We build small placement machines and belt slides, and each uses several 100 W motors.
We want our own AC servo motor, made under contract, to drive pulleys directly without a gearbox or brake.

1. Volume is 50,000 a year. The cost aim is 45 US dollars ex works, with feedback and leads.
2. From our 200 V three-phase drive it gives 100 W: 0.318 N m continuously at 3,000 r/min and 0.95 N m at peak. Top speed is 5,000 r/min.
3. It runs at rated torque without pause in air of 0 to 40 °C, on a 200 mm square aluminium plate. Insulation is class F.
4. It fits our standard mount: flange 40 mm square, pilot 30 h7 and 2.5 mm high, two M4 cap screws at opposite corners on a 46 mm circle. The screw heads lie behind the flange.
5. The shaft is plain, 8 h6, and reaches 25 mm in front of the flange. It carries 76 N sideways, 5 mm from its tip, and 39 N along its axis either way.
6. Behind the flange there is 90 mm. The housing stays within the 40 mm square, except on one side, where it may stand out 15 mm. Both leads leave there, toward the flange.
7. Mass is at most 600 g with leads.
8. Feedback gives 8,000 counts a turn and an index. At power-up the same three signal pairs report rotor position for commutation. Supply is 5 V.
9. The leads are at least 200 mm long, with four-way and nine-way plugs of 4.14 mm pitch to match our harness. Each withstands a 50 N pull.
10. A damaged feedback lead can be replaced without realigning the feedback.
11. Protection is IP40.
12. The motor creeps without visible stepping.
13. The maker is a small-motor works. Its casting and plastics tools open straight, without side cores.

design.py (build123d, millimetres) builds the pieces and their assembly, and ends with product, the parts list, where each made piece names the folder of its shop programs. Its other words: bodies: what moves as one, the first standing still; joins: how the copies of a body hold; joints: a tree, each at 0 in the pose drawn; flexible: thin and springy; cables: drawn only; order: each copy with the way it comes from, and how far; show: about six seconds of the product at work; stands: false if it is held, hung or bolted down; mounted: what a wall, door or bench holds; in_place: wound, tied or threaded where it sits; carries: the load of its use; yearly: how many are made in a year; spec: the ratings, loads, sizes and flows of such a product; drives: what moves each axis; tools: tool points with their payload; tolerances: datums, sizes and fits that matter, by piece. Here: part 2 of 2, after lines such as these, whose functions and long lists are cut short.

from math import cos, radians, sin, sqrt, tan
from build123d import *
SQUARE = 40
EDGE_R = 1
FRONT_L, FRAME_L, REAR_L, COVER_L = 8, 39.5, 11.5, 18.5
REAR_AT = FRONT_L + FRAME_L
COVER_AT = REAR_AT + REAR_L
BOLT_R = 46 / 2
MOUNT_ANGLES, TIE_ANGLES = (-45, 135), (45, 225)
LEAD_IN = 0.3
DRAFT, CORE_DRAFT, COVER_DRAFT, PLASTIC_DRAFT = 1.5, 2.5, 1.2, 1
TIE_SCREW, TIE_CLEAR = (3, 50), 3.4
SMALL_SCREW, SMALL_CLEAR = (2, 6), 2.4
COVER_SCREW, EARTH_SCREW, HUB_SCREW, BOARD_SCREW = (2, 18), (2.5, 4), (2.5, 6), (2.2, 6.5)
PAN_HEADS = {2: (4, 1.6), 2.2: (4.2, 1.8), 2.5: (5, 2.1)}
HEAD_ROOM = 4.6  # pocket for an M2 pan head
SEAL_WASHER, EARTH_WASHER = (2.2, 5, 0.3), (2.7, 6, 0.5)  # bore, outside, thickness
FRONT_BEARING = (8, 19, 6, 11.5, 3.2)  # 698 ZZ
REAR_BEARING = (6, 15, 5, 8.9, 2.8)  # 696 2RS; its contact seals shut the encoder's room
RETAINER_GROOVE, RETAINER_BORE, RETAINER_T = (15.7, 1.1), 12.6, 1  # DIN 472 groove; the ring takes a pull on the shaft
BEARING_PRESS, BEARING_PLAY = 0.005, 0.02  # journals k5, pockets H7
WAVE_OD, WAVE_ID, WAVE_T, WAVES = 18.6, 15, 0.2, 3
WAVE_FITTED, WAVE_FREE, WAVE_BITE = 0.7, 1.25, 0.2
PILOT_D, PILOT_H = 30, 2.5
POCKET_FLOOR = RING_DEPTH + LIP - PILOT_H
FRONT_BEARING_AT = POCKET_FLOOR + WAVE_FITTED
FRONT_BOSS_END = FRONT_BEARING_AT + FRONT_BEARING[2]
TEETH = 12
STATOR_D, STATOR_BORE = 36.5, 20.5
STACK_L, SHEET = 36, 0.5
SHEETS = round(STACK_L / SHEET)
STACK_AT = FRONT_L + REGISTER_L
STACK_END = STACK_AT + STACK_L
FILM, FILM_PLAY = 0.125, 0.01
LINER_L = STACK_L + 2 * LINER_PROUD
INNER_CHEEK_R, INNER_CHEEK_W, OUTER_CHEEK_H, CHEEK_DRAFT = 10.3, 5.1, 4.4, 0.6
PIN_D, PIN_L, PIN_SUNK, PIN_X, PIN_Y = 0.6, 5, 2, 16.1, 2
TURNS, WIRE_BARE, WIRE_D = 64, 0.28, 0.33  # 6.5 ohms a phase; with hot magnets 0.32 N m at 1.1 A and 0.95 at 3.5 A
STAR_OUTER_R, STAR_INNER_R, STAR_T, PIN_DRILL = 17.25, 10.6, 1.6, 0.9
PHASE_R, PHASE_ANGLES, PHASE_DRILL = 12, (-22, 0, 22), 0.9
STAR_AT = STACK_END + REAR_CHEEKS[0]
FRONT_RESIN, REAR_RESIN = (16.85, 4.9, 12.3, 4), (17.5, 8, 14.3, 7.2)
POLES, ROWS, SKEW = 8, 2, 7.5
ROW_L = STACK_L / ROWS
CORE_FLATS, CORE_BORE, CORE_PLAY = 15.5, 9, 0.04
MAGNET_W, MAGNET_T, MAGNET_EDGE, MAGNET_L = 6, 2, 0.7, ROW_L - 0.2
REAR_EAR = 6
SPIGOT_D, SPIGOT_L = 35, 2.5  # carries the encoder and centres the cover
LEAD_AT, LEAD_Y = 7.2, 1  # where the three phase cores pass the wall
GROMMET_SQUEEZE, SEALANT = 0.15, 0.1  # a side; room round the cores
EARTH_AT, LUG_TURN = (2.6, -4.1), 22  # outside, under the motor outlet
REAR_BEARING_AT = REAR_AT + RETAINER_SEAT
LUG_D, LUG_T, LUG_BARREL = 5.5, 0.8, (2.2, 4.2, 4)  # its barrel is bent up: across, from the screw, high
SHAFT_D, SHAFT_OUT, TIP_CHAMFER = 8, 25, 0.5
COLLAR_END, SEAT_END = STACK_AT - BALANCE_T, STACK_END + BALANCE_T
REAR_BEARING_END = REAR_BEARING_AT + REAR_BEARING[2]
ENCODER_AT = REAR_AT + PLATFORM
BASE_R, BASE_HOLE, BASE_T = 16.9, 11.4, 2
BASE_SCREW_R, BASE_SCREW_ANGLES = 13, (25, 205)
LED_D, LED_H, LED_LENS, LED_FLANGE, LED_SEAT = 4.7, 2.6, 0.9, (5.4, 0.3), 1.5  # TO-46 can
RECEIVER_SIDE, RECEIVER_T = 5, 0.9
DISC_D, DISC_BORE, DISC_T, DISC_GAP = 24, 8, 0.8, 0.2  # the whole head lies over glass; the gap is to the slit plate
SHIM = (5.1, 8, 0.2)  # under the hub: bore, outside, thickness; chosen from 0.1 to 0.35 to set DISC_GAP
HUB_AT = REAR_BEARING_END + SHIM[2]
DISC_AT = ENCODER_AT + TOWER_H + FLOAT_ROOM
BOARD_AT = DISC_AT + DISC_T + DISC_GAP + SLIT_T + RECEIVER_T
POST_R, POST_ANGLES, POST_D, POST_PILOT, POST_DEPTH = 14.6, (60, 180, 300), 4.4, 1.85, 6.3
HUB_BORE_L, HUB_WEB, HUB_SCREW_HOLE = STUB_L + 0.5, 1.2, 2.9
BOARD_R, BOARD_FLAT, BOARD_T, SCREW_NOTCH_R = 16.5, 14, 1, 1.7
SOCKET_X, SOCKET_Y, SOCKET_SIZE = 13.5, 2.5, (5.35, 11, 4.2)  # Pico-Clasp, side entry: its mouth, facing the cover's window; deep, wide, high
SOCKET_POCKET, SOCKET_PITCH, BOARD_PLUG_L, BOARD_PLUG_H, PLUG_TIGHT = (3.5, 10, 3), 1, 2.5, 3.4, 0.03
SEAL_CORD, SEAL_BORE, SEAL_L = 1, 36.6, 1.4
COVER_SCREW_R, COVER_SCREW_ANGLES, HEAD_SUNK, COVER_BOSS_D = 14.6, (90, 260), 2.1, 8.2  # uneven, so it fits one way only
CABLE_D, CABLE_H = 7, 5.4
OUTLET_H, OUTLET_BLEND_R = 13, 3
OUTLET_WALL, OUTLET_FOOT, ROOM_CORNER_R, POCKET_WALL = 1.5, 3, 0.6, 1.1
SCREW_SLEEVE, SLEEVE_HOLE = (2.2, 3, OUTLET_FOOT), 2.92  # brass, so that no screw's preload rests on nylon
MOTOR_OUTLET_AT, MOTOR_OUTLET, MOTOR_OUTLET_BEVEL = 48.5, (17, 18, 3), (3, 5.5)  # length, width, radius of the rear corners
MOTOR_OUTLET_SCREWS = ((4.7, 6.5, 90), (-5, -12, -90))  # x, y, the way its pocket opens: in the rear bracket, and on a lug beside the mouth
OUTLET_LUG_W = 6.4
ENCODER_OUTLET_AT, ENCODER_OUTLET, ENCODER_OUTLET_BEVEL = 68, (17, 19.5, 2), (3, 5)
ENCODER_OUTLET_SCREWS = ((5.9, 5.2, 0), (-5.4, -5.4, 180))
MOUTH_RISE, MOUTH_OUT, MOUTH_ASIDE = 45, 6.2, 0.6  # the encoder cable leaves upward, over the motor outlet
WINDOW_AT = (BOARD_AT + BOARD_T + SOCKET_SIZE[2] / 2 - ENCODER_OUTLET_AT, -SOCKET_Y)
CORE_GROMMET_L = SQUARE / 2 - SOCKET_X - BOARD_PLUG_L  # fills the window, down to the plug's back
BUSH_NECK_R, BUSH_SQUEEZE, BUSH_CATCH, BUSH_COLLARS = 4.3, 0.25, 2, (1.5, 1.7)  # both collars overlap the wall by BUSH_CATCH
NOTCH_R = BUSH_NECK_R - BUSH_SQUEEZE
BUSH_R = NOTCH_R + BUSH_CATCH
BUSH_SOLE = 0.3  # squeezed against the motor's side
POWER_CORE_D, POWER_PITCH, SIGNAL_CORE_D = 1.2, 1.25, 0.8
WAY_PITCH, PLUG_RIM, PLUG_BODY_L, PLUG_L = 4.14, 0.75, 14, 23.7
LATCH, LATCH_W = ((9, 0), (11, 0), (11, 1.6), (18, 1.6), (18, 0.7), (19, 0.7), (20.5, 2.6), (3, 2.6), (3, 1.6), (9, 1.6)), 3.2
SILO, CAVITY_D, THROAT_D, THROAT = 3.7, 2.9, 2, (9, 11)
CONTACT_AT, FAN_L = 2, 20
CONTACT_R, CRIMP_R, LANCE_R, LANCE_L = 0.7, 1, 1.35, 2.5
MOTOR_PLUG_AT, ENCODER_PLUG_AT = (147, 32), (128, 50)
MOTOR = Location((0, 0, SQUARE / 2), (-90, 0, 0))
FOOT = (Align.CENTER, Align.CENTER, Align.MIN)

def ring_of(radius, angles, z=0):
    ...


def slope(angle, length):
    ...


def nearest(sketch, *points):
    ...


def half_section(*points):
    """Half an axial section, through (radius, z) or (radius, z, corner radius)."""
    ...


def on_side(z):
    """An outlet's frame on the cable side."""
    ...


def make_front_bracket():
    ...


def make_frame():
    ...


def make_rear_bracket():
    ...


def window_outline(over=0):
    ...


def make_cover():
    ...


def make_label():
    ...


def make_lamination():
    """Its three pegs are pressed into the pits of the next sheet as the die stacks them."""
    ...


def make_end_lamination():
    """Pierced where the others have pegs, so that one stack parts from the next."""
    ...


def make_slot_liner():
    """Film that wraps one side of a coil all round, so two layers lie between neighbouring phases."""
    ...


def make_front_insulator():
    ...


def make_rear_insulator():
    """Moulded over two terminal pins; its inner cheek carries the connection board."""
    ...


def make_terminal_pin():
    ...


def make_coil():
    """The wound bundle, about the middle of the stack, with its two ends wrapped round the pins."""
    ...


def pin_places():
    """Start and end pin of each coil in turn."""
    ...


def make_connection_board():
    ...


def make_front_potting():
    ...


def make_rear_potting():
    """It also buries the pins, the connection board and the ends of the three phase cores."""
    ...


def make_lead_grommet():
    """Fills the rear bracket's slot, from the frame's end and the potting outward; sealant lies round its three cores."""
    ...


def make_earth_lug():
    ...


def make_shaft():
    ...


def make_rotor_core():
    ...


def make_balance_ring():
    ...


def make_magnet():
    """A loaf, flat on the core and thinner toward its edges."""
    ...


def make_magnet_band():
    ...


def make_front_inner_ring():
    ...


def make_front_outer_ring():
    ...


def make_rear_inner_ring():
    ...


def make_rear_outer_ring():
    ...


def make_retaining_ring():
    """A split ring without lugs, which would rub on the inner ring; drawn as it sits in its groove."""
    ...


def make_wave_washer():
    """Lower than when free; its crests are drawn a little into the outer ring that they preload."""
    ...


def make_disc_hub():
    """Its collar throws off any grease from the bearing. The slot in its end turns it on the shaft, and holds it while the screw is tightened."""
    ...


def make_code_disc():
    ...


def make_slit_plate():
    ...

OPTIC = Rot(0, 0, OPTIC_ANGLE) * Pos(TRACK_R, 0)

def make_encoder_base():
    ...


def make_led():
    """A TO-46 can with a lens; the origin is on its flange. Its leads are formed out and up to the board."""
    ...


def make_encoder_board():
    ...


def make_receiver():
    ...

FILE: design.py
def board_plug_nose(tight=0):
    """The keyed part of the plug, with the socket's mouth at x = 0. Its inner latch is drawn as a tight fit"""
    deep, wide, high = SOCKET_POCKET
    with BuildPart() as nose:
        with BuildSketch(Plane.YZ) as section:
            with Locations((0, SOCKET_SIZE[2] / 2)):
                Rectangle(wide + tight, high + tight)
            chamfer(section.vertices().group_by(Axis.Y)[-1], 0.5)
        extrude(amount=-deep)
    return nose.part


def make_board_socket():
    with BuildPart() as socket:
        Box(*SOCKET_SIZE, align=(Align.MAX, Align.CENTER, Align.MIN))
        add(board_plug_nose(), mode=Mode.SUBTRACT)
    return socket.part


def make_board_plug():
    with BuildPart() as plug:
        add(board_plug_nose(PLUG_TIGHT))
        with Locations((0, 0, SOCKET_SIZE[2] / 2)):
            Box(BOARD_PLUG_L, SOCKET_POCKET[1], BOARD_PLUG_H, align=(Align.MIN, Align.CENTER, Align.CENTER))
        with Locations(Plane.YZ.offset(BOARD_PLUG_L) * Pos(0, SOCKET_SIZE[2] / 2)):
            with GridLocations(SOCKET_PITCH, 0, 9, 1):
                Hole(SIGNAL_CORE_D / 2, 1)
    return plug.part


# ---------------------------------------------------------------- cable outlets and plugs

# A mouth's frame lies in the outer face of its wall, with x pointing inward along the cable.
MOTOR_MOUTH = Pos(-MOTOR_OUTLET[0] / 2, 0)
ENCODER_MOUTH = Rot(0, 0, -MOUTH_RISE) * Pos(-MOUTH_OUT, MOUTH_ASIDE)


def arch(radius, x):
    """The bush's section at x: flat on the motor, round over the cable."""
    with BuildSketch(Plane.YZ.offset(x)) as section:
        with Locations((0, CABLE_H)):
            Rectangle(2 * radius, CABLE_H + BUSH_SOLE, align=(Align.CENTER, Align.MAX))
            Circle(radius)
    return section.sketch


def outlet_form(size, bevel, mouth, screws, inset=0):
    """An outlet as a solid block with pockets for its screw heads; with an inset, the room in it."""
    length, width, high = size[0] - 2 * inset, size[1] - 2 * inset, OUTLET_H - inset
    ease = inset / 4
    with BuildPart() as form:
        with BuildSketch() as plan:
            Rectangle(length, width)
            with Locations(mouth * Pos(inset, 0)):
                Rectangle(SQUARE, SQUARE, align=(Align.MAX, Align.CENTER), mode=Mode.SUBTRACT)
            fillet(plan.vertices().filter_by(lambda corner: corner.X < length / 2 - EDGE_R), max(EDGE_R - inset, ROOM_CORNER_R))
            fillet(plan.vertices().group_by(Axis.X)[-1], max(size[2] - inset, ROOM_CORNER_R))
        extrude(amount=high, taper=PLASTIC_DRAFT)
        with BuildSketch(Plane.YZ) as gable:
            side, top = width / 2 - slope(PLASTIC_DRAFT, high - bevel[1]), width / 2 - bevel[0] + ease
            ridge = [(side, high - bevel[1]), (top, high), (-top, high), (-side, high - bevel[1])]
            Polygon(*ridge, (-width / 2, 0), (width / 2, 0), align=None)
            fillet(nearest(gable, ridge[0], ridge[3]), 2 * OUTLET_BLEND_R - inset)
            fillet(nearest(gable, ridge[1], ridge[2]), OUTLET_BLEND_R / 2)
        extrude(amount=SQUARE, both=True, mode=Mode.INTERSECT)
        with BuildSketch(Plane.XY.offset(0 if inset else OUTLET_FOOT)):
            with Locations(*[Pos(x, y) * Rot(0, 0, way) * Pos(3, 0) for x, y, way in screws if abs(y) < size[1] / 2]):
                SlotCenterToCenter(6, HEAD_ROOM + (2 * POCKET_WALL if inset else 0))
        extrude(amount=OUTLET_H, taper=-PLASTIC_DRAFT, mode=Mode.SUBTRACT)
    return form.part


def outlet(size, bevel, mouth, screws):
    with BuildPart() as cap:
        add(outlet_form(size, bevel, mouth, screws))
        # a lug for each screw that lies outside the walls
        for x, y, way in screws:
            if abs(y) > size[1] / 2:
                reach = abs(y) - size[1] / 2 + OUTLET_WALL
                with BuildSketch():
                    with Locations(Pos(x, y) * Rot(0, 0, way) * Pos(-reach / 2, 0)):
                        SlotCenterToCenter(reach, OUTLET_LUG_W)
                extrude(amount=OUTLET_FOOT, taper=PLASTIC_DRAFT)
        add(outlet_form(size, bevel, mouth, screws, OUTLET_WALL), mode=Mode.SUBTRACT)
        with BuildSketch(Plane(mouth * Plane.YZ.location).offset(-1)):
            Trapezoid(2 * NOTCH_R + 0.2, CABLE_H, 90 - PLASTIC_DRAFT, align=(Align.CENTER, Align.MIN))
            with Locations((0, CABLE_H)):
                Circle(NOTCH_R)
        extrude(amount=OUTLET_WALL + 1.5, mode=Mode.SUBTRACT)
        with Locations(*[(x, y, OUTLET_FOOT) for x, y, _ in screws]):
            Hole(SLEEVE_HOLE / 2, OUTLET_FOOT)
    return cap.part


MOTOR_OUTLET_FORM = (MOTOR_OUTLET, MOTOR_OUTLET_BEVEL, MOTOR_MOUTH, MOTOR_OUTLET_SCREWS)
ENCODER_OUTLET_FORM = (ENCODER_OUTLET, ENCODER_OUTLET_BEVEL, ENCODER_MOUTH, ENCODER_OUTLET_SCREWS)


def make_motor_outlet():
    return outlet(*MOTOR_OUTLET_FORM)


def make_encoder_outlet():
    return outlet(*ENCODER_OUTLET_FORM)


BUSH_GROOVE = OUTLET_WALL + 0.2
BUSH_END = BUSH_GROOVE + BUSH_COLLARS[1]


def make_cable_bush():
    """Bonded on the cable's jacket. The outlet's wall squeezes its groove, and its collars take the cable's pull and push."""
    with BuildPart() as bush:
        extrude(arch(BUSH_R, 0), -BUSH_COLLARS[0])
        extrude(arch(BUSH_NECK_R, 0), BUSH_GROOVE)
        extrude(arch(BUSH_R, BUSH_GROOVE), BUSH_COLLARS[1])
        with Locations(Plane.YZ * Pos(0, CABLE_H)):
            Hole(CABLE_D / 2)
    return bush.part


def make_core_grommet():
    """Shuts the cover's window behind the plug; sealant lies between its nine cores."""
    with BuildPart() as grommet:
        with BuildSketch():
            add(window_outline(GROMMET_SQUEEZE))
            SlotOverall(8 * SOCKET_PITCH + SIGNAL_CORE_D, SIGNAL_CORE_D, rotation=90, mode=Mode.SUBTRACT)
        extrude(amount=-CORE_GROMMET_L)
        chamfer(grommet.faces().sort_by(Axis.Z)[0].outer_wire().edges(), LEAD_IN)
    return grommet.part


def plug_side(rows):
    return rows * WAY_PITCH + 2 * PLUG_RIM


def plug_ways(rows):
    return [((column - (rows - 1) / 2) * WAY_PITCH, ((rows - 1) / 2 - row) * WAY_PITCH) for row in range(rows) for column in range(rows)]


def plug(rows):
    """A square housing; the cores enter at z = 0. Two bevelled silos key it, and a latch holds it mated."""
    side = plug_side(rows)
    with BuildPart() as housing:
        with BuildSketch():
            RectangleRounded(side, side, 0.5)
        extrude(amount=PLUG_BODY_L)
        with BuildSketch(Plane.XY.offset(PLUG_BODY_L)) as silos:
            with Locations(*plug_ways(rows)):
                Rectangle(SILO, SILO)
            chamfer(nearest(silos, (-side, side), (side, -side)), 0.9)
        extrude(amount=PLUG_L - PLUG_BODY_L)
        with BuildSketch(Plane.ZY * Pos(0, side / 2)):
            Polygon(*LATCH, align=None)
        extrude(amount=LATCH_W / 2, both=True)
        with Locations(*plug_ways(rows)):
            Hole(THROAT_D / 2)
            Hole(CAVITY_D / 2, THROAT[0])
            with Locations((0, 0, THROAT[1])):
                Cylinder(CAVITY_D / 2, PLUG_L, align=FOOT, mode=Mode.SUBTRACT)
    return housing.part


def make_motor_plug():
    return plug(2)


def make_encoder_plug():
    return plug(3)


def make_pin_contact():
    """Crimp barrel, stop collar, locking lances and pin."""
    stop, catch = (z - CONTACT_AT for z in THROAT)
    neck, tip = THROAT_D / 2 - 0.05, PLUG_L - CONTACT_AT - 1.5
    with BuildPart() as contact:
        revolve(half_section((CONTACT_R, 0), (CRIMP_R, 0), (CRIMP_R, stop - 1), (LANCE_R, stop - 1), (LANCE_R, stop), (neck, stop), (neck, catch),
                             (LANCE_R, catch), (CONTACT_R, catch + LANCE_L), (CONTACT_R, tip - 0.6), (0.3, tip), (0, tip), (0, 1), (CONTACT_R, 1)))
    return contact.part


# ---------------------------------------------------------------- screws and seal


def pan_screw(d, length):
    head_d, head_h = PAN_HEADS[d]
    with BuildPart() as screw:
        revolve(half_section((0, -length), (0.38 * d, -length), (d / 2, 0.12 * d - length), (d / 2, 0), (head_d / 2, 0), (head_d / 2, head_h, 0.55 * head_h), (0, head_h)))
        with BuildSketch(Plane.XY.offset(head_h)):
            Rectangle(1.1 * d, 0.25 * d)
            Rectangle(0.25 * d, 1.1 * d)
        extrude(amount=-0.6 * head_h, mode=Mode.SUBTRACT)
    return screw.part


def cap_screw(d, length):
    head_r, key = (d * 2 - 0.5) / 2, d - 0.5
    with BuildPart() as screw:
        revolve(half_section((0, -length), (0.38 * d, -length), (d / 2, 0.12 * d - length), (d / 2, 0), (head_r, 0), (head_r, 0.9 * d), (head_r - 0.1 * d, d), (0, d)))
        with BuildSketch(Plane.XY.offset(d)):
            RegularPolygon(key / 2, 6, major_radius=False)
        extrude(amount=-0.55 * d, mode=Mode.SUBTRACT)
    return screw.part


def washer(bore, outside, thick):
    with BuildPart() as ring:
        Cylinder(outside / 2, thick, align=FOOT)
        Hole(bore / 2)
    return ring.part


def make_cover_seal():
    with BuildPart() as seal:
        Torus((SPIGOT_D + SEAL_CORD) / 2, SEAL_CORD / 2)
    return seal.part


# ---------------------------------------------------------------- places


def at(z):
    return MOTOR * Pos(0, 0, z)


def on_table(place, rows):
    return Location(Plane((*place, plug_side(rows) / 2), x_dir=(-1, 0, 0), z_dir=(0, 1, 0)))


FLIP = Rot(180, 0, 0)
SEGMENTS = [at(STACK_AT + STACK_L / 2) * Rot(0, 0, k * 360 / TEETH) for k in range(TEETH)]
ROW_PLACES = [at(STACK_AT), at(STACK_END) * FLIP]
MAGNET_PLACES = [row * Rot(0, 0, SKEW / 2 + k * 360 / POLES) * Pos(CORE_FLATS / 2, 0, ROW_L / 2) for row in ROW_PLACES for k in range(POLES)]
MOTOR_SIDE, ENCODER_SIDE = MOTOR * on_side(MOTOR_OUTLET_AT), MOTOR * on_side(ENCODER_OUTLET_AT)
COVER_SEATS = [MOTOR * Pos(p) for p in ring_of(COVER_SCREW_R, COVER_SCREW_ANGLES, COVER_AT + COVER_L - HEAD_SUNK)]
OUTLET_SCREWS = ((MOTOR_SIDE, MOTOR_OUTLET_SCREWS), (ENCODER_SIDE, ENCODER_OUTLET_SCREWS))
LEAD_SLOT = MOTOR * on_side(REAR_AT) * Pos(0, LEAD_Y)
LUG = MOTOR * on_side(REAR_AT) * Pos(EARTH_AT) * Rot(0, 0, LUG_TURN)
SOCKET = at(BOARD_AT + BOARD_T) * Pos(SOCKET_X, SOCKET_Y)
MOTOR_PLUG, ENCODER_PLUG = on_table(MOTOR_PLUG_AT, 2), on_table(ENCODER_PLUG_AT, 3)

if __name__ == "__main__":
    lamination, liner, pin, coil = make_lamination(), make_slot_liner(), make_terminal_pin(), make_coil()
    end_lamination, screw_sleeve = make_end_lamination(), washer(*SCREW_SLEEVE)
    front_insulator, rear_insulator, seal_washer = make_front_insulator(), make_rear_insulator(), washer(*SEAL_WASHER)
    core, magnet, balance_ring, bush, contact = make_rotor_core(), make_magnet(), make_balance_ring(), make_cable_bush(), make_pin_contact()
    tie_screw, small_screw, board_screw, cover_screw = cap_screw(*TIE_SCREW), pan_screw(*SMALL_SCREW), pan_screw(*BOARD_SCREW), pan_screw(*COVER_SCREW)
    assembly = Compound(children=[
        at(0) * make_front_bracket(),  # Front bracket-1
        at(FRONT_L) * make_frame(),  # Frame-1
        at(REAR_AT) * make_rear_bracket(),  # Rear bracket-1
        at(COVER_AT) * make_cover(),  # Cover-1
        *[MOTOR * Pos(p) * tie_screw for p in ring_of(BOLT_R, TIE_ANGLES, REAR_AT + REAR_EAR)],  # Tie screw
        *[s * Pos(0, 0, k * SHEET - STACK_L / 2) * lamination for s in SEGMENTS for k in range(SHEETS - 1)],  # Lamination
        *[s * Pos(0, 0, STACK_L / 2 - SHEET) * end_lamination for s in SEGMENTS],  # End lamination
        *[s * side * liner for s in SEGMENTS for side in (Rot(), FLIP)],  # Slot liner
        *[s * FLIP * Pos(0, 0, STACK_L / 2) * front_insulator for s in SEGMENTS],  # Front insulator
        *[s * Pos(0, 0, STACK_L / 2) * rear_insulator for s in SEGMENTS],  # Rear insulator
        *[at(STACK_END + OUTER_CHEEK_H - PIN_SUNK) * Pos(p) * pin for p in pin_places()],  # Terminal pin
        *[s * coil for s in SEGMENTS],  # Coil
        at(STAR_AT) * make_connection_board(),  # Connection board-1
        at(STACK_AT) * FLIP * make_front_potting(),  # Front potting-1
        at(STACK_END) * make_rear_potting(),  # Rear potting-1
        LEAD_SLOT * make_lead_grommet(),  # Lead grommet-1
        LUG * make_earth_lug(),  # Earth lug-1
        LUG * Pos(0, 0, LUG_T) * washer(*EARTH_WASHER),  # Earth washer-1
        LUG * Pos(0, 0, LUG_T + EARTH_WASHER[2]) * washer(*EARTH_WASHER),  # Lock washer-1
        LUG * Pos(0, 0, LUG_T + 2 * EARTH_WASHER[2]) * pan_screw(*EARTH_SCREW),  # Earth screw-1
        at(0) * make_shaft(),  # Shaft-1
        *[row * core for row in ROW_PLACES],  # Rotor core
        *[place * magnet for place in MAGNET_PLACES],  # Magnet
        *[at(z) * balance_ring for z in (COLLAR_END, STACK_END)],  # Balance ring
        at(STACK_AT) * make_magnet_band(),  # Magnet band-1
        at(POCKET_FLOOR) * make_wave_washer(),  # Wave washer-1
        at(FRONT_BEARING_AT) * make_front_inner_ring(),  # Front bearing inner-1
        at(FRONT_BEARING_AT) * make_front_outer_ring(),  # Front bearing outer-1
        at(REAR_BEARING_AT) * make_rear_inner_ring(),  # Rear bearing inner-1
        at(REAR_BEARING_AT) * make_rear_outer_ring(),  # Rear bearing outer-1
        at(REAR_BEARING_AT) * make_retaining_ring(),  # Retaining ring-1
        at(ENCODER_AT) * make_encoder_base(),  # Encoder base-1
        *[MOTOR * Pos(p) * small_screw for p in ring_of(BASE_SCREW_R, BASE_SCREW_ANGLES, ENCODER_AT + BASE_T)],  # Base screw
        at(ENCODER_AT + LED_SEAT) * OPTIC * make_led(),  # LED-1
        at(REAR_BEARING_END) * washer(*SHIM),  # Hub shim-1
        at(HUB_AT) * make_disc_hub(),  # Disc hub-1
        at(DISC_AT) * make_code_disc(),  # Code disc-1
        at(HUB_AT + HUB_BORE_L + HUB_WEB) * cap_screw(*HUB_SCREW),  # Hub screw-1
        at(BOARD_AT) * make_encoder_board(),  # Encoder board-1
        at(BOARD_AT) * OPTIC * FLIP * make_receiver(),  # Receiver-1
        at(BOARD_AT - RECEIVER_T) * OPTIC * FLIP * make_slit_plate(),  # Slit plate-1
        SOCKET * make_board_socket(),  # Board socket-1
        SOCKET * make_board_plug(),  # Board plug-1
        *[MOTOR * Pos(p) * board_screw for p in ring_of(POST_R, POST_ANGLES, BOARD_AT + BOARD_T)],  # Board screw
        at(COVER_AT + SEAL_L / 2) * make_cover_seal(),  # Cover seal-1
        *[seat * seal_washer for seat in COVER_SEATS],  # Sealing washer
        *[seat * Pos(0, 0, SEAL_WASHER[2]) * cover_screw for seat in COVER_SEATS],  # Cover screw
        at(COVER_AT + COVER_L) * make_label(),  # Label-1
        ENCODER_SIDE * Pos(WINDOW_AT) * make_core_grommet(),  # Core grommet-1
        MOTOR_SIDE * make_motor_outlet(),  # Motor outlet-1
        ENCODER_SIDE * make_encoder_outlet(),  # Encoder outlet-1
        MOTOR_SIDE * MOTOR_MOUTH * bush,  # Cable bush-1
        ENCODER_SIDE * ENCODER_MOUTH * bush,  # Cable bush-2
        *[side * Pos(x, y) * screw_sleeve for side, screws in OUTLET_SCREWS for x, y, _ in screws],  # Screw sleeve
        *[side * Pos(x, y, OUTLET_FOOT) * small_screw for side, screws in OUTLET_SCREWS for x, y, _ in screws],  # Outlet screw
        MOTOR_PLUG * make_motor_plug(),  # Motor plug-1
        ENCODER_PLUG * make_encoder_plug(),  # Encoder plug-1
        *[MOTOR_PLUG * Pos(*way, CONTACT_AT) * contact for way in plug_ways(2)],  # Power contact
        *[ENCODER_PLUG * Pos(*way, CONTACT_AT) * contact for way in plug_ways(3)],  # Signal contact
    ])


# ---------------------------------------------------------------- cables


def waypoint(place, point, heading):
    """A point of a cable and its direction, given in the frame of a piece."""
    start = (place * Pos(point)).position
    return ["frame", list(start), list(((place * Pos(Vector(point) + Vector(heading))).position - start).normalized())]


def jacket(mouth, bends, plug_place):
    """From the inner end of a bush, through the given points, to just short of its plug."""
    first = [waypoint(mouth, (x, 0, CABLE_H), (-1, 0, 0)) for x in (BUSH_END, -BUSH_COLLARS[0])]
    last = waypoint(plug_place, (0, 0, -FAN_L), (0, 0, 1))
    points = [Vector(first[-1][1]), *map(Vector, bends), Vector(last[1])]
    middle = [["frame", list(b), list(((b - a).normalized() + (c - b).normalized()).normalized())] for a, b, c in zip(points, points[1:], points[2:])]
    return {"d": CABLE_D, "finish": "black rubber", "through": [*first, *middle, last]}


def wire(d, colour, *through):
    return {"d": d, "finish": f"{colour} plastic", "through": list(through)}


def fan(place, rows, d, colours):
    """The loose cores from the end of a jacket into the plug's contacts."""
    return [wire(d, colour, waypoint(place, (x * d / WAY_PITCH, y * d / WAY_PITCH, -FAN_L), (0, 0, 1)),
                 waypoint(place, (x, y, -1), (0, 0, 1)), waypoint(place, (x, y, CONTACT_AT + 1), (0, 0, 1)))
            for colour, (x, y) in zip(colours, plug_ways(rows))]


def power_cores():
    """U, V and W turn in the outlet and pass the grommet to the board; earth, the shortest, loops over to its lug."""
    turn_r, earth_y, loop_h = 4.4, -1.8, 8.4
    mouth, lead = MOTOR_SIDE * MOTOR_MOUTH, LEAD_SLOT * Pos(LEAD_AT, 0)
    phases = [wire(POWER_CORE_D, colour, waypoint(mouth, (BUSH_END, LEAD_Y / 2 + lane, CABLE_H), (1, 0, 0)),
                   waypoint(lead, (-turn_r, lane, CABLE_H), (1, 0, 0)),
                   *(waypoint(lead, (0, lane, z), (0, 0, -1)) for z in (CABLE_H - turn_r, REAR_RESIN[0] - SQUARE / 2)),
                   waypoint(at(STAR_AT + STAR_T), pad, (0, 0, -1)))
              for colour, lane, pad in zip(POWER_COLOURS, (POWER_PITCH, 0, -POWER_PITCH), ring_of(PHASE_R, PHASE_ANGLES))]
    earth = wire(POWER_CORE_D, POWER_COLOURS[3], waypoint(mouth, (BUSH_END, earth_y, CABLE_H + 1), (1, 0, 0.2)),
                 waypoint(MOTOR_SIDE, (1.5, earth_y, loop_h), (1, 0, 0)), waypoint(LUG, (LUG_BARREL[1], 0, LUG_BARREL[2]), (0, 0, -1)))
    return [*phases, earth]


def signal_cores():
    """Out of the jacket three by three, then side by side through the grommet, straight into ways 1 to 9 of the board's plug."""
    step, mouth, window = SIGNAL_CORE_D + 0.05, ENCODER_SIDE * ENCODER_MOUTH, ENCODER_SIDE * Pos(WINDOW_AT)
    lanes = [(across, up) for up in (-step, 0, step) for across in (step, 0, -step)]
    cores = []
    for way, (across, up) in enumerate(lanes):
        aside = (way - len(lanes) // 2) * SOCKET_PITCH
        cores.append(wire(SIGNAL_CORE_D, SIGNAL_COLOURS[way], waypoint(mouth, (BUSH_END, across, CABLE_H + up), (1, 0, 0)),
                          waypoint(window, (0, -aside, 0), (0, 0, -1)), waypoint(SOCKET, (BOARD_PLUG_L, aside, SOCKET_SIZE[2] / 2), (-1, 0, 0))))
    return cores


POWER_COLOURS = ("red", "white", "black", "green")
SIGNAL_COLOURS = ("blue", "dark blue", "green", "dark green", "yellow", "#a08a10", "red", "black", "grey")
MOTOR_CABLE_BENDS = ((29, 22, 21.5), (35, 3.6, 27.8), (40.5, -13, 35.3), (56, -42, 39), (90, -62, 30), (126, -52, 16), (144, -22, 7))
ENCODER_CABLE_BENDS = ((27.7, 56.5, 31.8), (30.5, 48.5, 33.9), (37.5, 39, 34.1), (49.5, 26, 32.6), (55.5, 9, 33.8), (64, -18, 34), (88, -46, 27),
                       (118, -40, 16), (128, -8, 8.5))


# ---------------------------------------------------------------- product


def copies(name, count, first=1):
    return [f"{name}-{k}" for k in range(first, first + count)]


def put(names, way, travel):
    return {"put": [names] if isinstance(names, str) else names, "from": list(way), "travel": travel}


def made(folder, material, finish, **more):
    return {"folder": folder, "material": material, "finish": finish, **more}


FRONT, BACK, SIDE = (0, -1, 0), (0, 1, 0), (1, 0, 0)


def segment(k):
    """The copies of one stator segment: laminations, liners, insulators (rear, front), pins, coil."""
    sheets = [*copies("Lamination", SHEETS - 1, k * (SHEETS - 1) + 1), f"End lamination-{k + 1}"]
    return (sheets, copies("Slot liner", 2, 2 * k + 1), [f"Rear insulator-{k + 1}", f"Front insulator-{k + 1}"],
            copies("Terminal pin", 2, 2 * k + 1), f"Coil-{k + 1}")


def segment_joins(k):
    sheets, liners, insulators, pins, coil = segment(k)
    return [*([a, b, "press"] for a, b in zip(sheets, sheets[1:])),
            [insulators[0], "Rear potting-1", "glue"], [insulators[1], "Front potting-1", "glue"],
            *([liner, coil, "glue"] for liner in liners), [insulators[0], sheets[-1], "glue"], [insulators[1], sheets[0], "glue"],
            *([insulator, coil, "glue"] for insulator in insulators),
            *(join for pin in pins for join in ([insulators[0], pin, "overmould"], [pin, coil, "solder"], [pin, "Connection board-1", "solder"]))]


def segment_steps(k):
    sheets, liners, insulators, pins, coil = segment(k)
    flanks = [waypoint(SEGMENTS[k], (0, 0, 0), (0, side, 0))[2] for side in (1, -1)]
    return [{"group": f"segment {k + 1}", "steps": [
        # The die does these first steps and gives out the finished stack. The liners' flaps are held open until the coil is wound.
        *(put(sheet, BACK, 2) for sheet in sheets), *(put(liner, way, 6) for liner, way in zip(liners, flanks)),
        {"group": f"terminal {k + 1}", "steps": [{"put": [insulators[0]]}, put(pins, BACK, 5)]}, put(f"@terminal {k + 1}", BACK, 5),
        put(insulators[1], FRONT, 5), {"put": [coil], "in_place": "wound"}]},
        put(f"@segment {k + 1}", BACK, 50)]


ROTOR_STACK = ["Balance ring-1", *copies("Rotor core", ROWS), "Balance ring-2"]
MAGNETS = copies("Magnet", ROWS * POLES)
FRONT_RINGS, REAR_RINGS = ["Front bearing inner-1", "Front bearing outer-1"], ["Rear bearing inner-1", "Rear bearing outer-1"]
MOTOR_CONTACTS, ENCODER_CONTACTS = copies("Power contact", 4), copies("Signal contact", 9)
OUTLET_SLEEVES = {"Motor outlet-1": copies("Screw sleeve", 2), "Encoder outlet-1": copies("Screw sleeve", 2, 3)}
CONTACT = {"material": "brass C260", "finish": "tin", "grams": 0.2, "flexible": True}
LOCKED = {"Hub screw-1": "Shaft-1", **dict.fromkeys(copies("Tie screw", 2), "Front bracket-1"), **dict.fromkeys(copies("Outlet screw", 2, 3), "Cover-1"),
          **dict.fromkeys([*copies("Base screw", 2), *copies("Cover screw", 2), "Outlet screw-1"], "Rear bracket-1"), "Outlet screw-2": "Frame-1"}
RESIN = {"bought": "filled epoxy potting resin, class F, cast under vacuum", "material": "bakelite", "finish": "#3b342f plastic"}

product = {
    "name": "AC servo motor, 100 W, 40 mm flange",
    "yearly": 50000,
    "pieces": {
        "Front bracket": made("front_bracket", "aluminium A380", "aluminium"),
        "Frame": made("frame", "aluminium 6061-T6", "#29292b paint"),  # the thin floors of its reliefs carry the shrink fit
        "Rear bracket": made("rear_bracket", "aluminium A380", "aluminium"),
        "Cover": made("cover", "aluminium A380", "aluminium"),
        "Lamination": made("lamination", "electrical steel M400-50A", "steel"),
        "End lamination": made("end_lamination", "electrical steel M400-50A", "steel"),
        "Front insulator": made("front_insulator", "PPS-GF40", "#e3dcc6 plastic"),  # PBT would fall short of class F
        "Rear insulator": made("rear_insulator", "PPS-GF40", "#e3dcc6 plastic"),
        "Connection board": {"bought": f"ring-shaped circuit board to drawing, FR5 laminate {STAR_T}, rated 155 C",
                             "material": "FR4", "finish": "green plastic"},  # FR4 stands here for the weight only
        "Shaft": made("shaft", "steel C45", "steel"),
        "Rotor core": made("rotor_core", "sintered steel", "steel"),
        "Balance ring": made("balance_ring", "brass C260", "brass"),
        "Encoder base": made("encoder_base", "PPS-GF40", "black plastic"),
        "Disc hub": made("disc_hub", "brass C360", "brass"),
        "Encoder board": made("encoder_board", "FR4", "green plastic"),
        "Motor outlet": made("motor_outlet", "PA6-GF30 V0", "black plastic"),
        "Encoder outlet": made("encoder_outlet", "PA6-GF30 V0", "black plastic"),
        "Cable bush": made("cable_bush", "rubber NBR", "black rubber"),
        "Lead grommet": made("lead_grommet", "silicone", "grey rubber"),
        "Core grommet": made("core_grommet", "silicone", "grey rubber"),
        # Only the wire is bought; it is wound on the tooth, and drawn as one bundle
        "Coil": {"bought": f"enamelled copper wire {WIRE_BARE}, grade 2, class 180, 5.9 m wound in {TURNS} turns, 2 W at 1.1 A",
                 "material": "copper", "finish": "copper", "grams": 3.4},
        "Slot liner": {"bought": f"PEN slot insulation film {FILM}, class F, on a reel {LINER_L:g} wide", "material": "PET", "finish": "#efe9d5 plastic"},
        "Terminal pin": {"bought": f"terminal pin {PIN_D} x {PIN_L}, tinned", "material": "phosphor bronze", "finish": "tin"},
        "Magnet": {"bought": f"NdFeB loaf magnet N42SH {MAGNET_W} x {MAGNET_T} x {MAGNET_L:g}, nickel-plated", "material": "steel", "finish": "nickel", "grams": 1.3},
        "Magnet band": {"bought": "aramid twine laid in epoxy, one layer of 0.15", "material": "fabric", "finish": "#c9a93a plastic", "grams": 0.4},
        # Both bearings are greased for life; the front one has two shields, the rear one two contact seals
        "Front bearing inner": {"bought": "BEARING 698"},
        "Front bearing outer": {"bought": "BEARING 698"},
        "Rear bearing inner": {"bought": "BEARING 696"},
        "Rear bearing outer": {"bought": "BEARING 696"},
        "Wave washer": {"bought": f"wave spring washer {WAVE_OD} x {WAVE_ID} x {WAVE_T}, free height {WAVE_FREE}, 14 N at {WAVE_FITTED}",
                        "material": "spring steel", "finish": "blackened steel", "flexible": True},
        "Retaining ring": {"bought": f"internal retaining clip without lugs, for bore {REAR_BEARING[1]} x {RETAINER_T}",
                           "material": "spring steel", "finish": "blackened steel", "flexible": True},
        "Hub shim": {"bought": "shim ring {} x {} x {}".format(*SHIM), "material": "stainless steel 304", "finish": "steel"},
        "Earth lug": {"bought": "ring terminal M2.5, bent 90 degrees, 0.3 mm2, tinned", "material": "copper", "finish": "tin"},
        "Earth washer": {"bought": f"ISO7089 M{EARTH_SCREW[0]}"},
        "Lock washer": {"bought": f"DIN137 M{EARTH_SCREW[0]}"},
        "Front potting": RESIN,
        "Rear potting": RESIN,
        "LED": {"bought": "infrared LED 850 nm, TO-46 with lens, 1.5 V 50 mA, 125 C", "material": "steel", "finish": "brass", "grams": 0.3},
        "Slit plate": {"bought": "chrome-on-glass slit plate 5 x 5 x 0.5", "material": "glass", "finish": "clear"},
        "Code disc": {"bought": f"chrome-on-glass code disc {DISC_D} x {DISC_BORE} x {DISC_T}, 2000 lines, index and three pole tracks", "material": "glass", "finish": "clear"},
        "Receiver": {"bought": "six-channel photodiode encoder chip, 5 V 8 mA, 120 C, optoQFN32 5 x 5", "material": "PC", "finish": "black plastic", "grams": 0.1},
        "Board socket": {"bought": "Molex Pico-Clasp socket 202396-0907, 9-way, 50 V 1 A, 105 C", "material": "PA6", "finish": "#eee6d0 plastic"},
        "Board plug": {"bought": "Molex Pico-Clasp plug 501939-0900 with crimp contacts, 9-way, 50 V 1 A, 105 C", "material": "PA6", "finish": "white plastic"},

        "Motor plug": {"bought": "Mini-Universal Mate-N-Lok plug housing 172167-1, 4-way, 600 V", "material": "PA6", "finish": "#eee6d0 plastic"},
        "Encoder plug": {"bought": "Mini-Universal Mate-N-Lok plug housing 172169-1, 9-way", "material": "PA6", "finish": "#eee6d0 plastic"},
        # The contacts are rolled from thin strip and only their lances spring; they are drawn solid
        "Power contact": {"bought": "Mini-Universal Mate-N-Lok crimp pin 170359-1 for AWG 22, 5 A, with spring clip lances", **CONTACT},
        "Signal contact": {"bought": "Mini-Universal Mate-N-Lok crimp pin 770835-1 for AWG 28, 1 A, with spring clip lances", **CONTACT},
        "Cover seal": {"bought": f"ORING {SPIGOT_D}x{SEAL_CORD}", "material": "rubber NBR"},
        "Sealing washer": {"bought": f"NYLON M{COVER_SCREW[0]}"},
        "Screw sleeve": {"bought": "knurled compression limiter {} x {} x {}".format(*SCREW_SLEEVE), "material": "brass C360", "finish": "brass"},
        "Label": {"bought": "blank self-adhesive polyester label 24 x 16", "material": "PET", "finish": "#c4c6ca plastic"},
        "Tie screw": {"bought": "ISO4762 M{}x{}".format(*TIE_SCREW)},
        "Hub screw": {"bought": "ISO4762 M{}x{}".format(*HUB_SCREW)},
        "Earth screw": {"bought": "ISO7045 M{}x{}".format(*EARTH_SCREW)},
        "Base screw": {"bought": "ISO7045 M{}x{}".format(*SMALL_SCREW)},
        "Outlet screw": {"bought": "ISO7045 M{}x{}".format(*SMALL_SCREW), "finish": "blackened steel"},
        "Cover screw": {"bought": "ISO7045 M{}x{}".format(*COVER_SCREW)},
        "Board screw": {"bought": "TAPPING {}x{}".format(*BOARD_SCREW)},
    },
    "bodies": {
        "frame": ["Front bracket-1"],
        "rotor": ["Shaft-1", *ROTOR_STACK, *MAGNETS, "Magnet band-1", FRONT_RINGS[0], REAR_RINGS[0], "Hub shim-1", "Disc hub-1", "Code disc-1", "Hub screw-1"],
    },
    "joins": [
        *(join for k in range(TEETH) for join in segment_joins(k)),
        ["Lamination-1", "Frame-1", "press"],
        *(join for k in (1, 2) for join in ([f"Rotor core-{k}", "Shaft-1", "glue"], [f"Balance ring-{k}", f"Rotor core-{k}", "glue"])),
        *([magnet, f"Rotor core-{k // POLES + 1}", "glue"] for k, magnet in enumerate(MAGNETS)),
        *(["Magnet band-1", magnet, "tie"] for magnet in MAGNETS),
        [FRONT_RINGS[0], "Shaft-1", "press"], [REAR_RINGS[0], "Shaft-1", "press"], [REAR_RINGS[1], "Rear bracket-1", "glue"],
        ["Retaining ring-1", "Rear bracket-1", "snap"],
        ["Code disc-1", "Disc hub-1", "glue"], ["LED-1", "Encoder base-1", "glue"], ["Slit plate-1", "Receiver-1", "glue"],
        *([part, "Encoder board-1", "solder"] for part in ("LED-1", "Receiver-1", "Board socket-1")),
        ["Board plug-1", "Board socket-1", "press"], ["Core grommet-1", "Cover-1", "press"], ["Label-1", "Cover-1", "glue"],
        # The lead grommet is bedded in the same silicone sealant that fills it
        ["Lead grommet-1", "Rear bracket-1", "glue"], ["Connection board-1", "Rear potting-1", "glue"],
        *([sleeve, cap, "press"] for cap, sleeves in OUTLET_SLEEVES.items() for sleeve in sleeves),
        # Medium-strength thread locker, which also seals the through holes; a driver still undoes it
        *([screw, tapped, "glue"] for screw, tapped in LOCKED.items()),
        *([contact, "Motor plug-1", "snap"] for contact in MOTOR_CONTACTS),
        *([contact, "Encoder plug-1", "snap"] for contact in ENCODER_CONTACTS),
    ],
    "joints": [{"name": "shaft", "type": "hinge", "on": "frame", "moves": "rotor", "at": [0, 0, SQUARE / 2], "axis": list(FRONT)}],
    "drives": [{"joint": "shaft", "by": ["Coil-1", "Magnet-1"], "rated": 0.318, "peak": 0.95, "speed": 5000 * 6, "brake": False}],
    "tools": [{"on": "Shaft-1", "at": [0, -SHAFT_OUT, SQUARE / 2], "payload_kg": 7.7}],
    # Both rails come from the servo drive, which holds the fuse, the overload trip and the stop circuit, and limits the current.
    # Phases: 200 V, 1.1 A rated, 3.5 A peak. Motor plug 1 U, 2 V, 3 W -> 0.3 mm2 cores, insulated with FEP -> connection board -> four coils each -> star point.
    # Earth: motor plug 4 -> green core -> lug, washers and screw on the rear bracket -> bare faces and tie screws -> frame, flange and cover.
    # Encoder: 5 V, 0.15 A. Encoder plug 7 and 8 -> board plug -> receiver, LED and line driver.
    # The line driver is still to be worked out, and the model doesn't have it; until then no signal reaches the pairs.
    # Signals: line driver -> pairs 1-2 (U, then A), 3-4 (V, then B), 5-6 (W, then Z); 9 is the shield. There is no brake, fan or thermistor.
    # Heat: at rated torque on a 200 mm aluminium plate in 40 C air, the housing and the encoder reach about 95 C and the winding 120 C.
    # Each core runs unbroken from its contact to its end inside; it is drawn only where it lies outside the jacket
    "cables": [
        jacket(MOTOR_SIDE * MOTOR_MOUTH, MOTOR_CABLE_BENDS, MOTOR_PLUG), *power_cores(), *fan(MOTOR_PLUG, 2, POWER_CORE_D, POWER_COLOURS),
        jacket(ENCODER_SIDE * ENCODER_MOUTH, ENCODER_CABLE_BENDS, ENCODER_PLUG), *signal_cores(), *fan(ENCODER_PLUG, 3, SIGNAL_CORE_D, SIGNAL_COLOURS),
    ],
    "order": [
        {"put": ["Front bracket-1"]},
        put("Wave washer-1", BACK, 15),
        {"group": "stator", "steps": [
            {"put": ["Frame-1"]},
            {"group": "winding", "steps": [step for k in range(TEETH) for step in segment_steps(k)]},
            put("@winding", BACK, 50),  # into the hot frame, on a mandrel that keys the slots to the frame's tie holes
            # The three phase cores are soldered in with the board, their grommet on them.
            put("Connection board-1", BACK, 5),
            {"put": ["Front potting-1", "Rear potting-1"], "in_place": "poured"},
            put("Lead grommet-1", SIDE, 5)]},
        put("@stator", BACK, 10),
        {"group": "rotor", "steps": [
            {"put": ["Shaft-1"]},
            *(put(part, BACK, 60) for part in ROTOR_STACK),
            *(put(magnet, waypoint(place, (0, 0, 0), (1, 0, 0))[2], 5) for magnet, place in zip(MAGNETS, MAGNET_PLACES)),
            {"put": ["Magnet band-1"], "in_place": "wound"},
            put(FRONT_RINGS, FRONT, 35),
            {"group": "rear end", "steps": [{"put": ["Rear bracket-1"]}, put(REAR_RINGS, FRONT, 18), put("Retaining ring-1", FRONT, 12)]},
            put("@rear end", BACK, 22)]},  # pressed on by the inner ring, with a sleeve through the hub's hole
        put("@rotor", BACK, 95),  # on a guide, since the magnets pull; no lead is fixed to the bracket yet
        put(copies("Tie screw", 2), BACK, 60),
        put("Earth lug-1", SIDE, 10), put("Earth washer-1", SIDE, 10), put("Lock washer-1", SIDE, 10), put("Earth screw-1", SIDE, 15),
        {"group": "light source", "steps": [{"put": ["Encoder base-1"]}, put("LED-1", FRONT, 12)]},
        put("@light source", BACK, 10),
        put(copies("Base screw", 2), BACK, 15),
        put("Hub shim-1", BACK, 15),
        {"group": "disc", "steps": [{"put": ["Disc hub-1"]}, put("Code disc-1", BACK, 5)]},
        put("@disc", BACK, 15),
        {"group": "board", "steps": [{"put": ["Encoder board-1"]}, put("Receiver-1", FRONT, 5), put("Slit plate-1", FRONT, 5), put("Board socket-1", BACK, 5)]},
        put("@board", BACK, 8),
        # A test lead runs the board from the side. It is shifted until A and B are strongest, and screwed down.
        put(copies("Board screw", 3), BACK, 12),
        # Current in two phases holds the rotor; the key turns the hub until U switches, and holds it while the screw is tightened.
        put("Hub screw-1", BACK, 15),
        put("Cover seal-1", BACK, 18),
        put("Cover-1", BACK, 22),
        put(copies("Sealing washer", 2), BACK, 5),
        put(copies("Cover screw", 2), BACK, 22),
        put("Board plug-1", SIDE, 12),
        put("Core grommet-1", SIDE, 6),
        {"group": "motor lead", "steps": [{"put": ["Motor outlet-1"]}, put(OUTLET_SLEEVES["Motor outlet-1"], (-1, 0, 0), 5), put("Cable bush-1", (-1, 0, 0), 15)]},
        put("@motor lead", SIDE, 10),
        {"group": "encoder lead", "steps": [{"put": ["Encoder outlet-1"]}, put(OUTLET_SLEEVES["Encoder outlet-1"], (-1, 0, 0), 5), put("Cable bush-2", (-1, 0, 0), 15)]},
        put("@encoder lead", SIDE, 15),
        put(copies("Outlet screw", 4), SIDE, 20),
        put("Label-1", BACK, 5),
        put(["Motor plug-1", "Encoder plug-1"], BACK, 25),
        put(MOTOR_CONTACTS + ENCODER_CONTACTS, FRONT, 25),
    ],
    "show": [
        {"move": {"shaft": 90}, "seconds": 0.7}, {"move": {"shaft": 180}, "seconds": 0.7}, {"move": {"shaft": -180}, "seconds": 1.2},
        {"move": {"shaft": 1080}, "seconds": 2, "steady": True}, {"move": {"shaft": 0}, "seconds": 1.4},
    ],
    "tolerances": {
        "Frame": {"features": [{"at": [STATOR_D / 2, 0, FRAME_L / 2], "size": "H6"}]},  # the stator's seat
        # The pilot, true to the bearing's pocket; and that pocket, which is 19 H7
        "Front bracket": {"features": [{"at": [PILOT_D / 2, 0, -PILOT_H / 2], "size": "h7", "position": 0.02},
                                       {"at": [(FRONT_BEARING[1] + BEARING_PLAY) / 2, 0, FRONT_BOSS_END / 2], "size": [-BEARING_PLAY, 0]}]},
    },
    "carries": [{"on": ["Shaft-1"], "newtons": 76}],
    "mounted": ["Front bracket-1"],
    "stands": False,
    "spec": {
        "grams": 500,  # with its two cables, about 40 g
        "mates": [["Front bracket-1", "PCD 46"]],
        "loads": [{"on": "Shaft-1", "newtons": 76, "way": [0, 0, -1], "at": [0, 5 - SHAFT_OUT, SQUARE / 2]},
                  *({"on": "Shaft-1", "newtons": 39, "way": list(way), "at": [0, -SHAFT_OUT, SQUARE / 2]} for way in (BACK, FRONT)),
                  {"joint": "shaft", "newton_metres": 0.95}],
        "volts": 200, "watts": 100, "ip": 40,  # the drive's supply and the output at the shaft; the shaft has no seal
    },
}
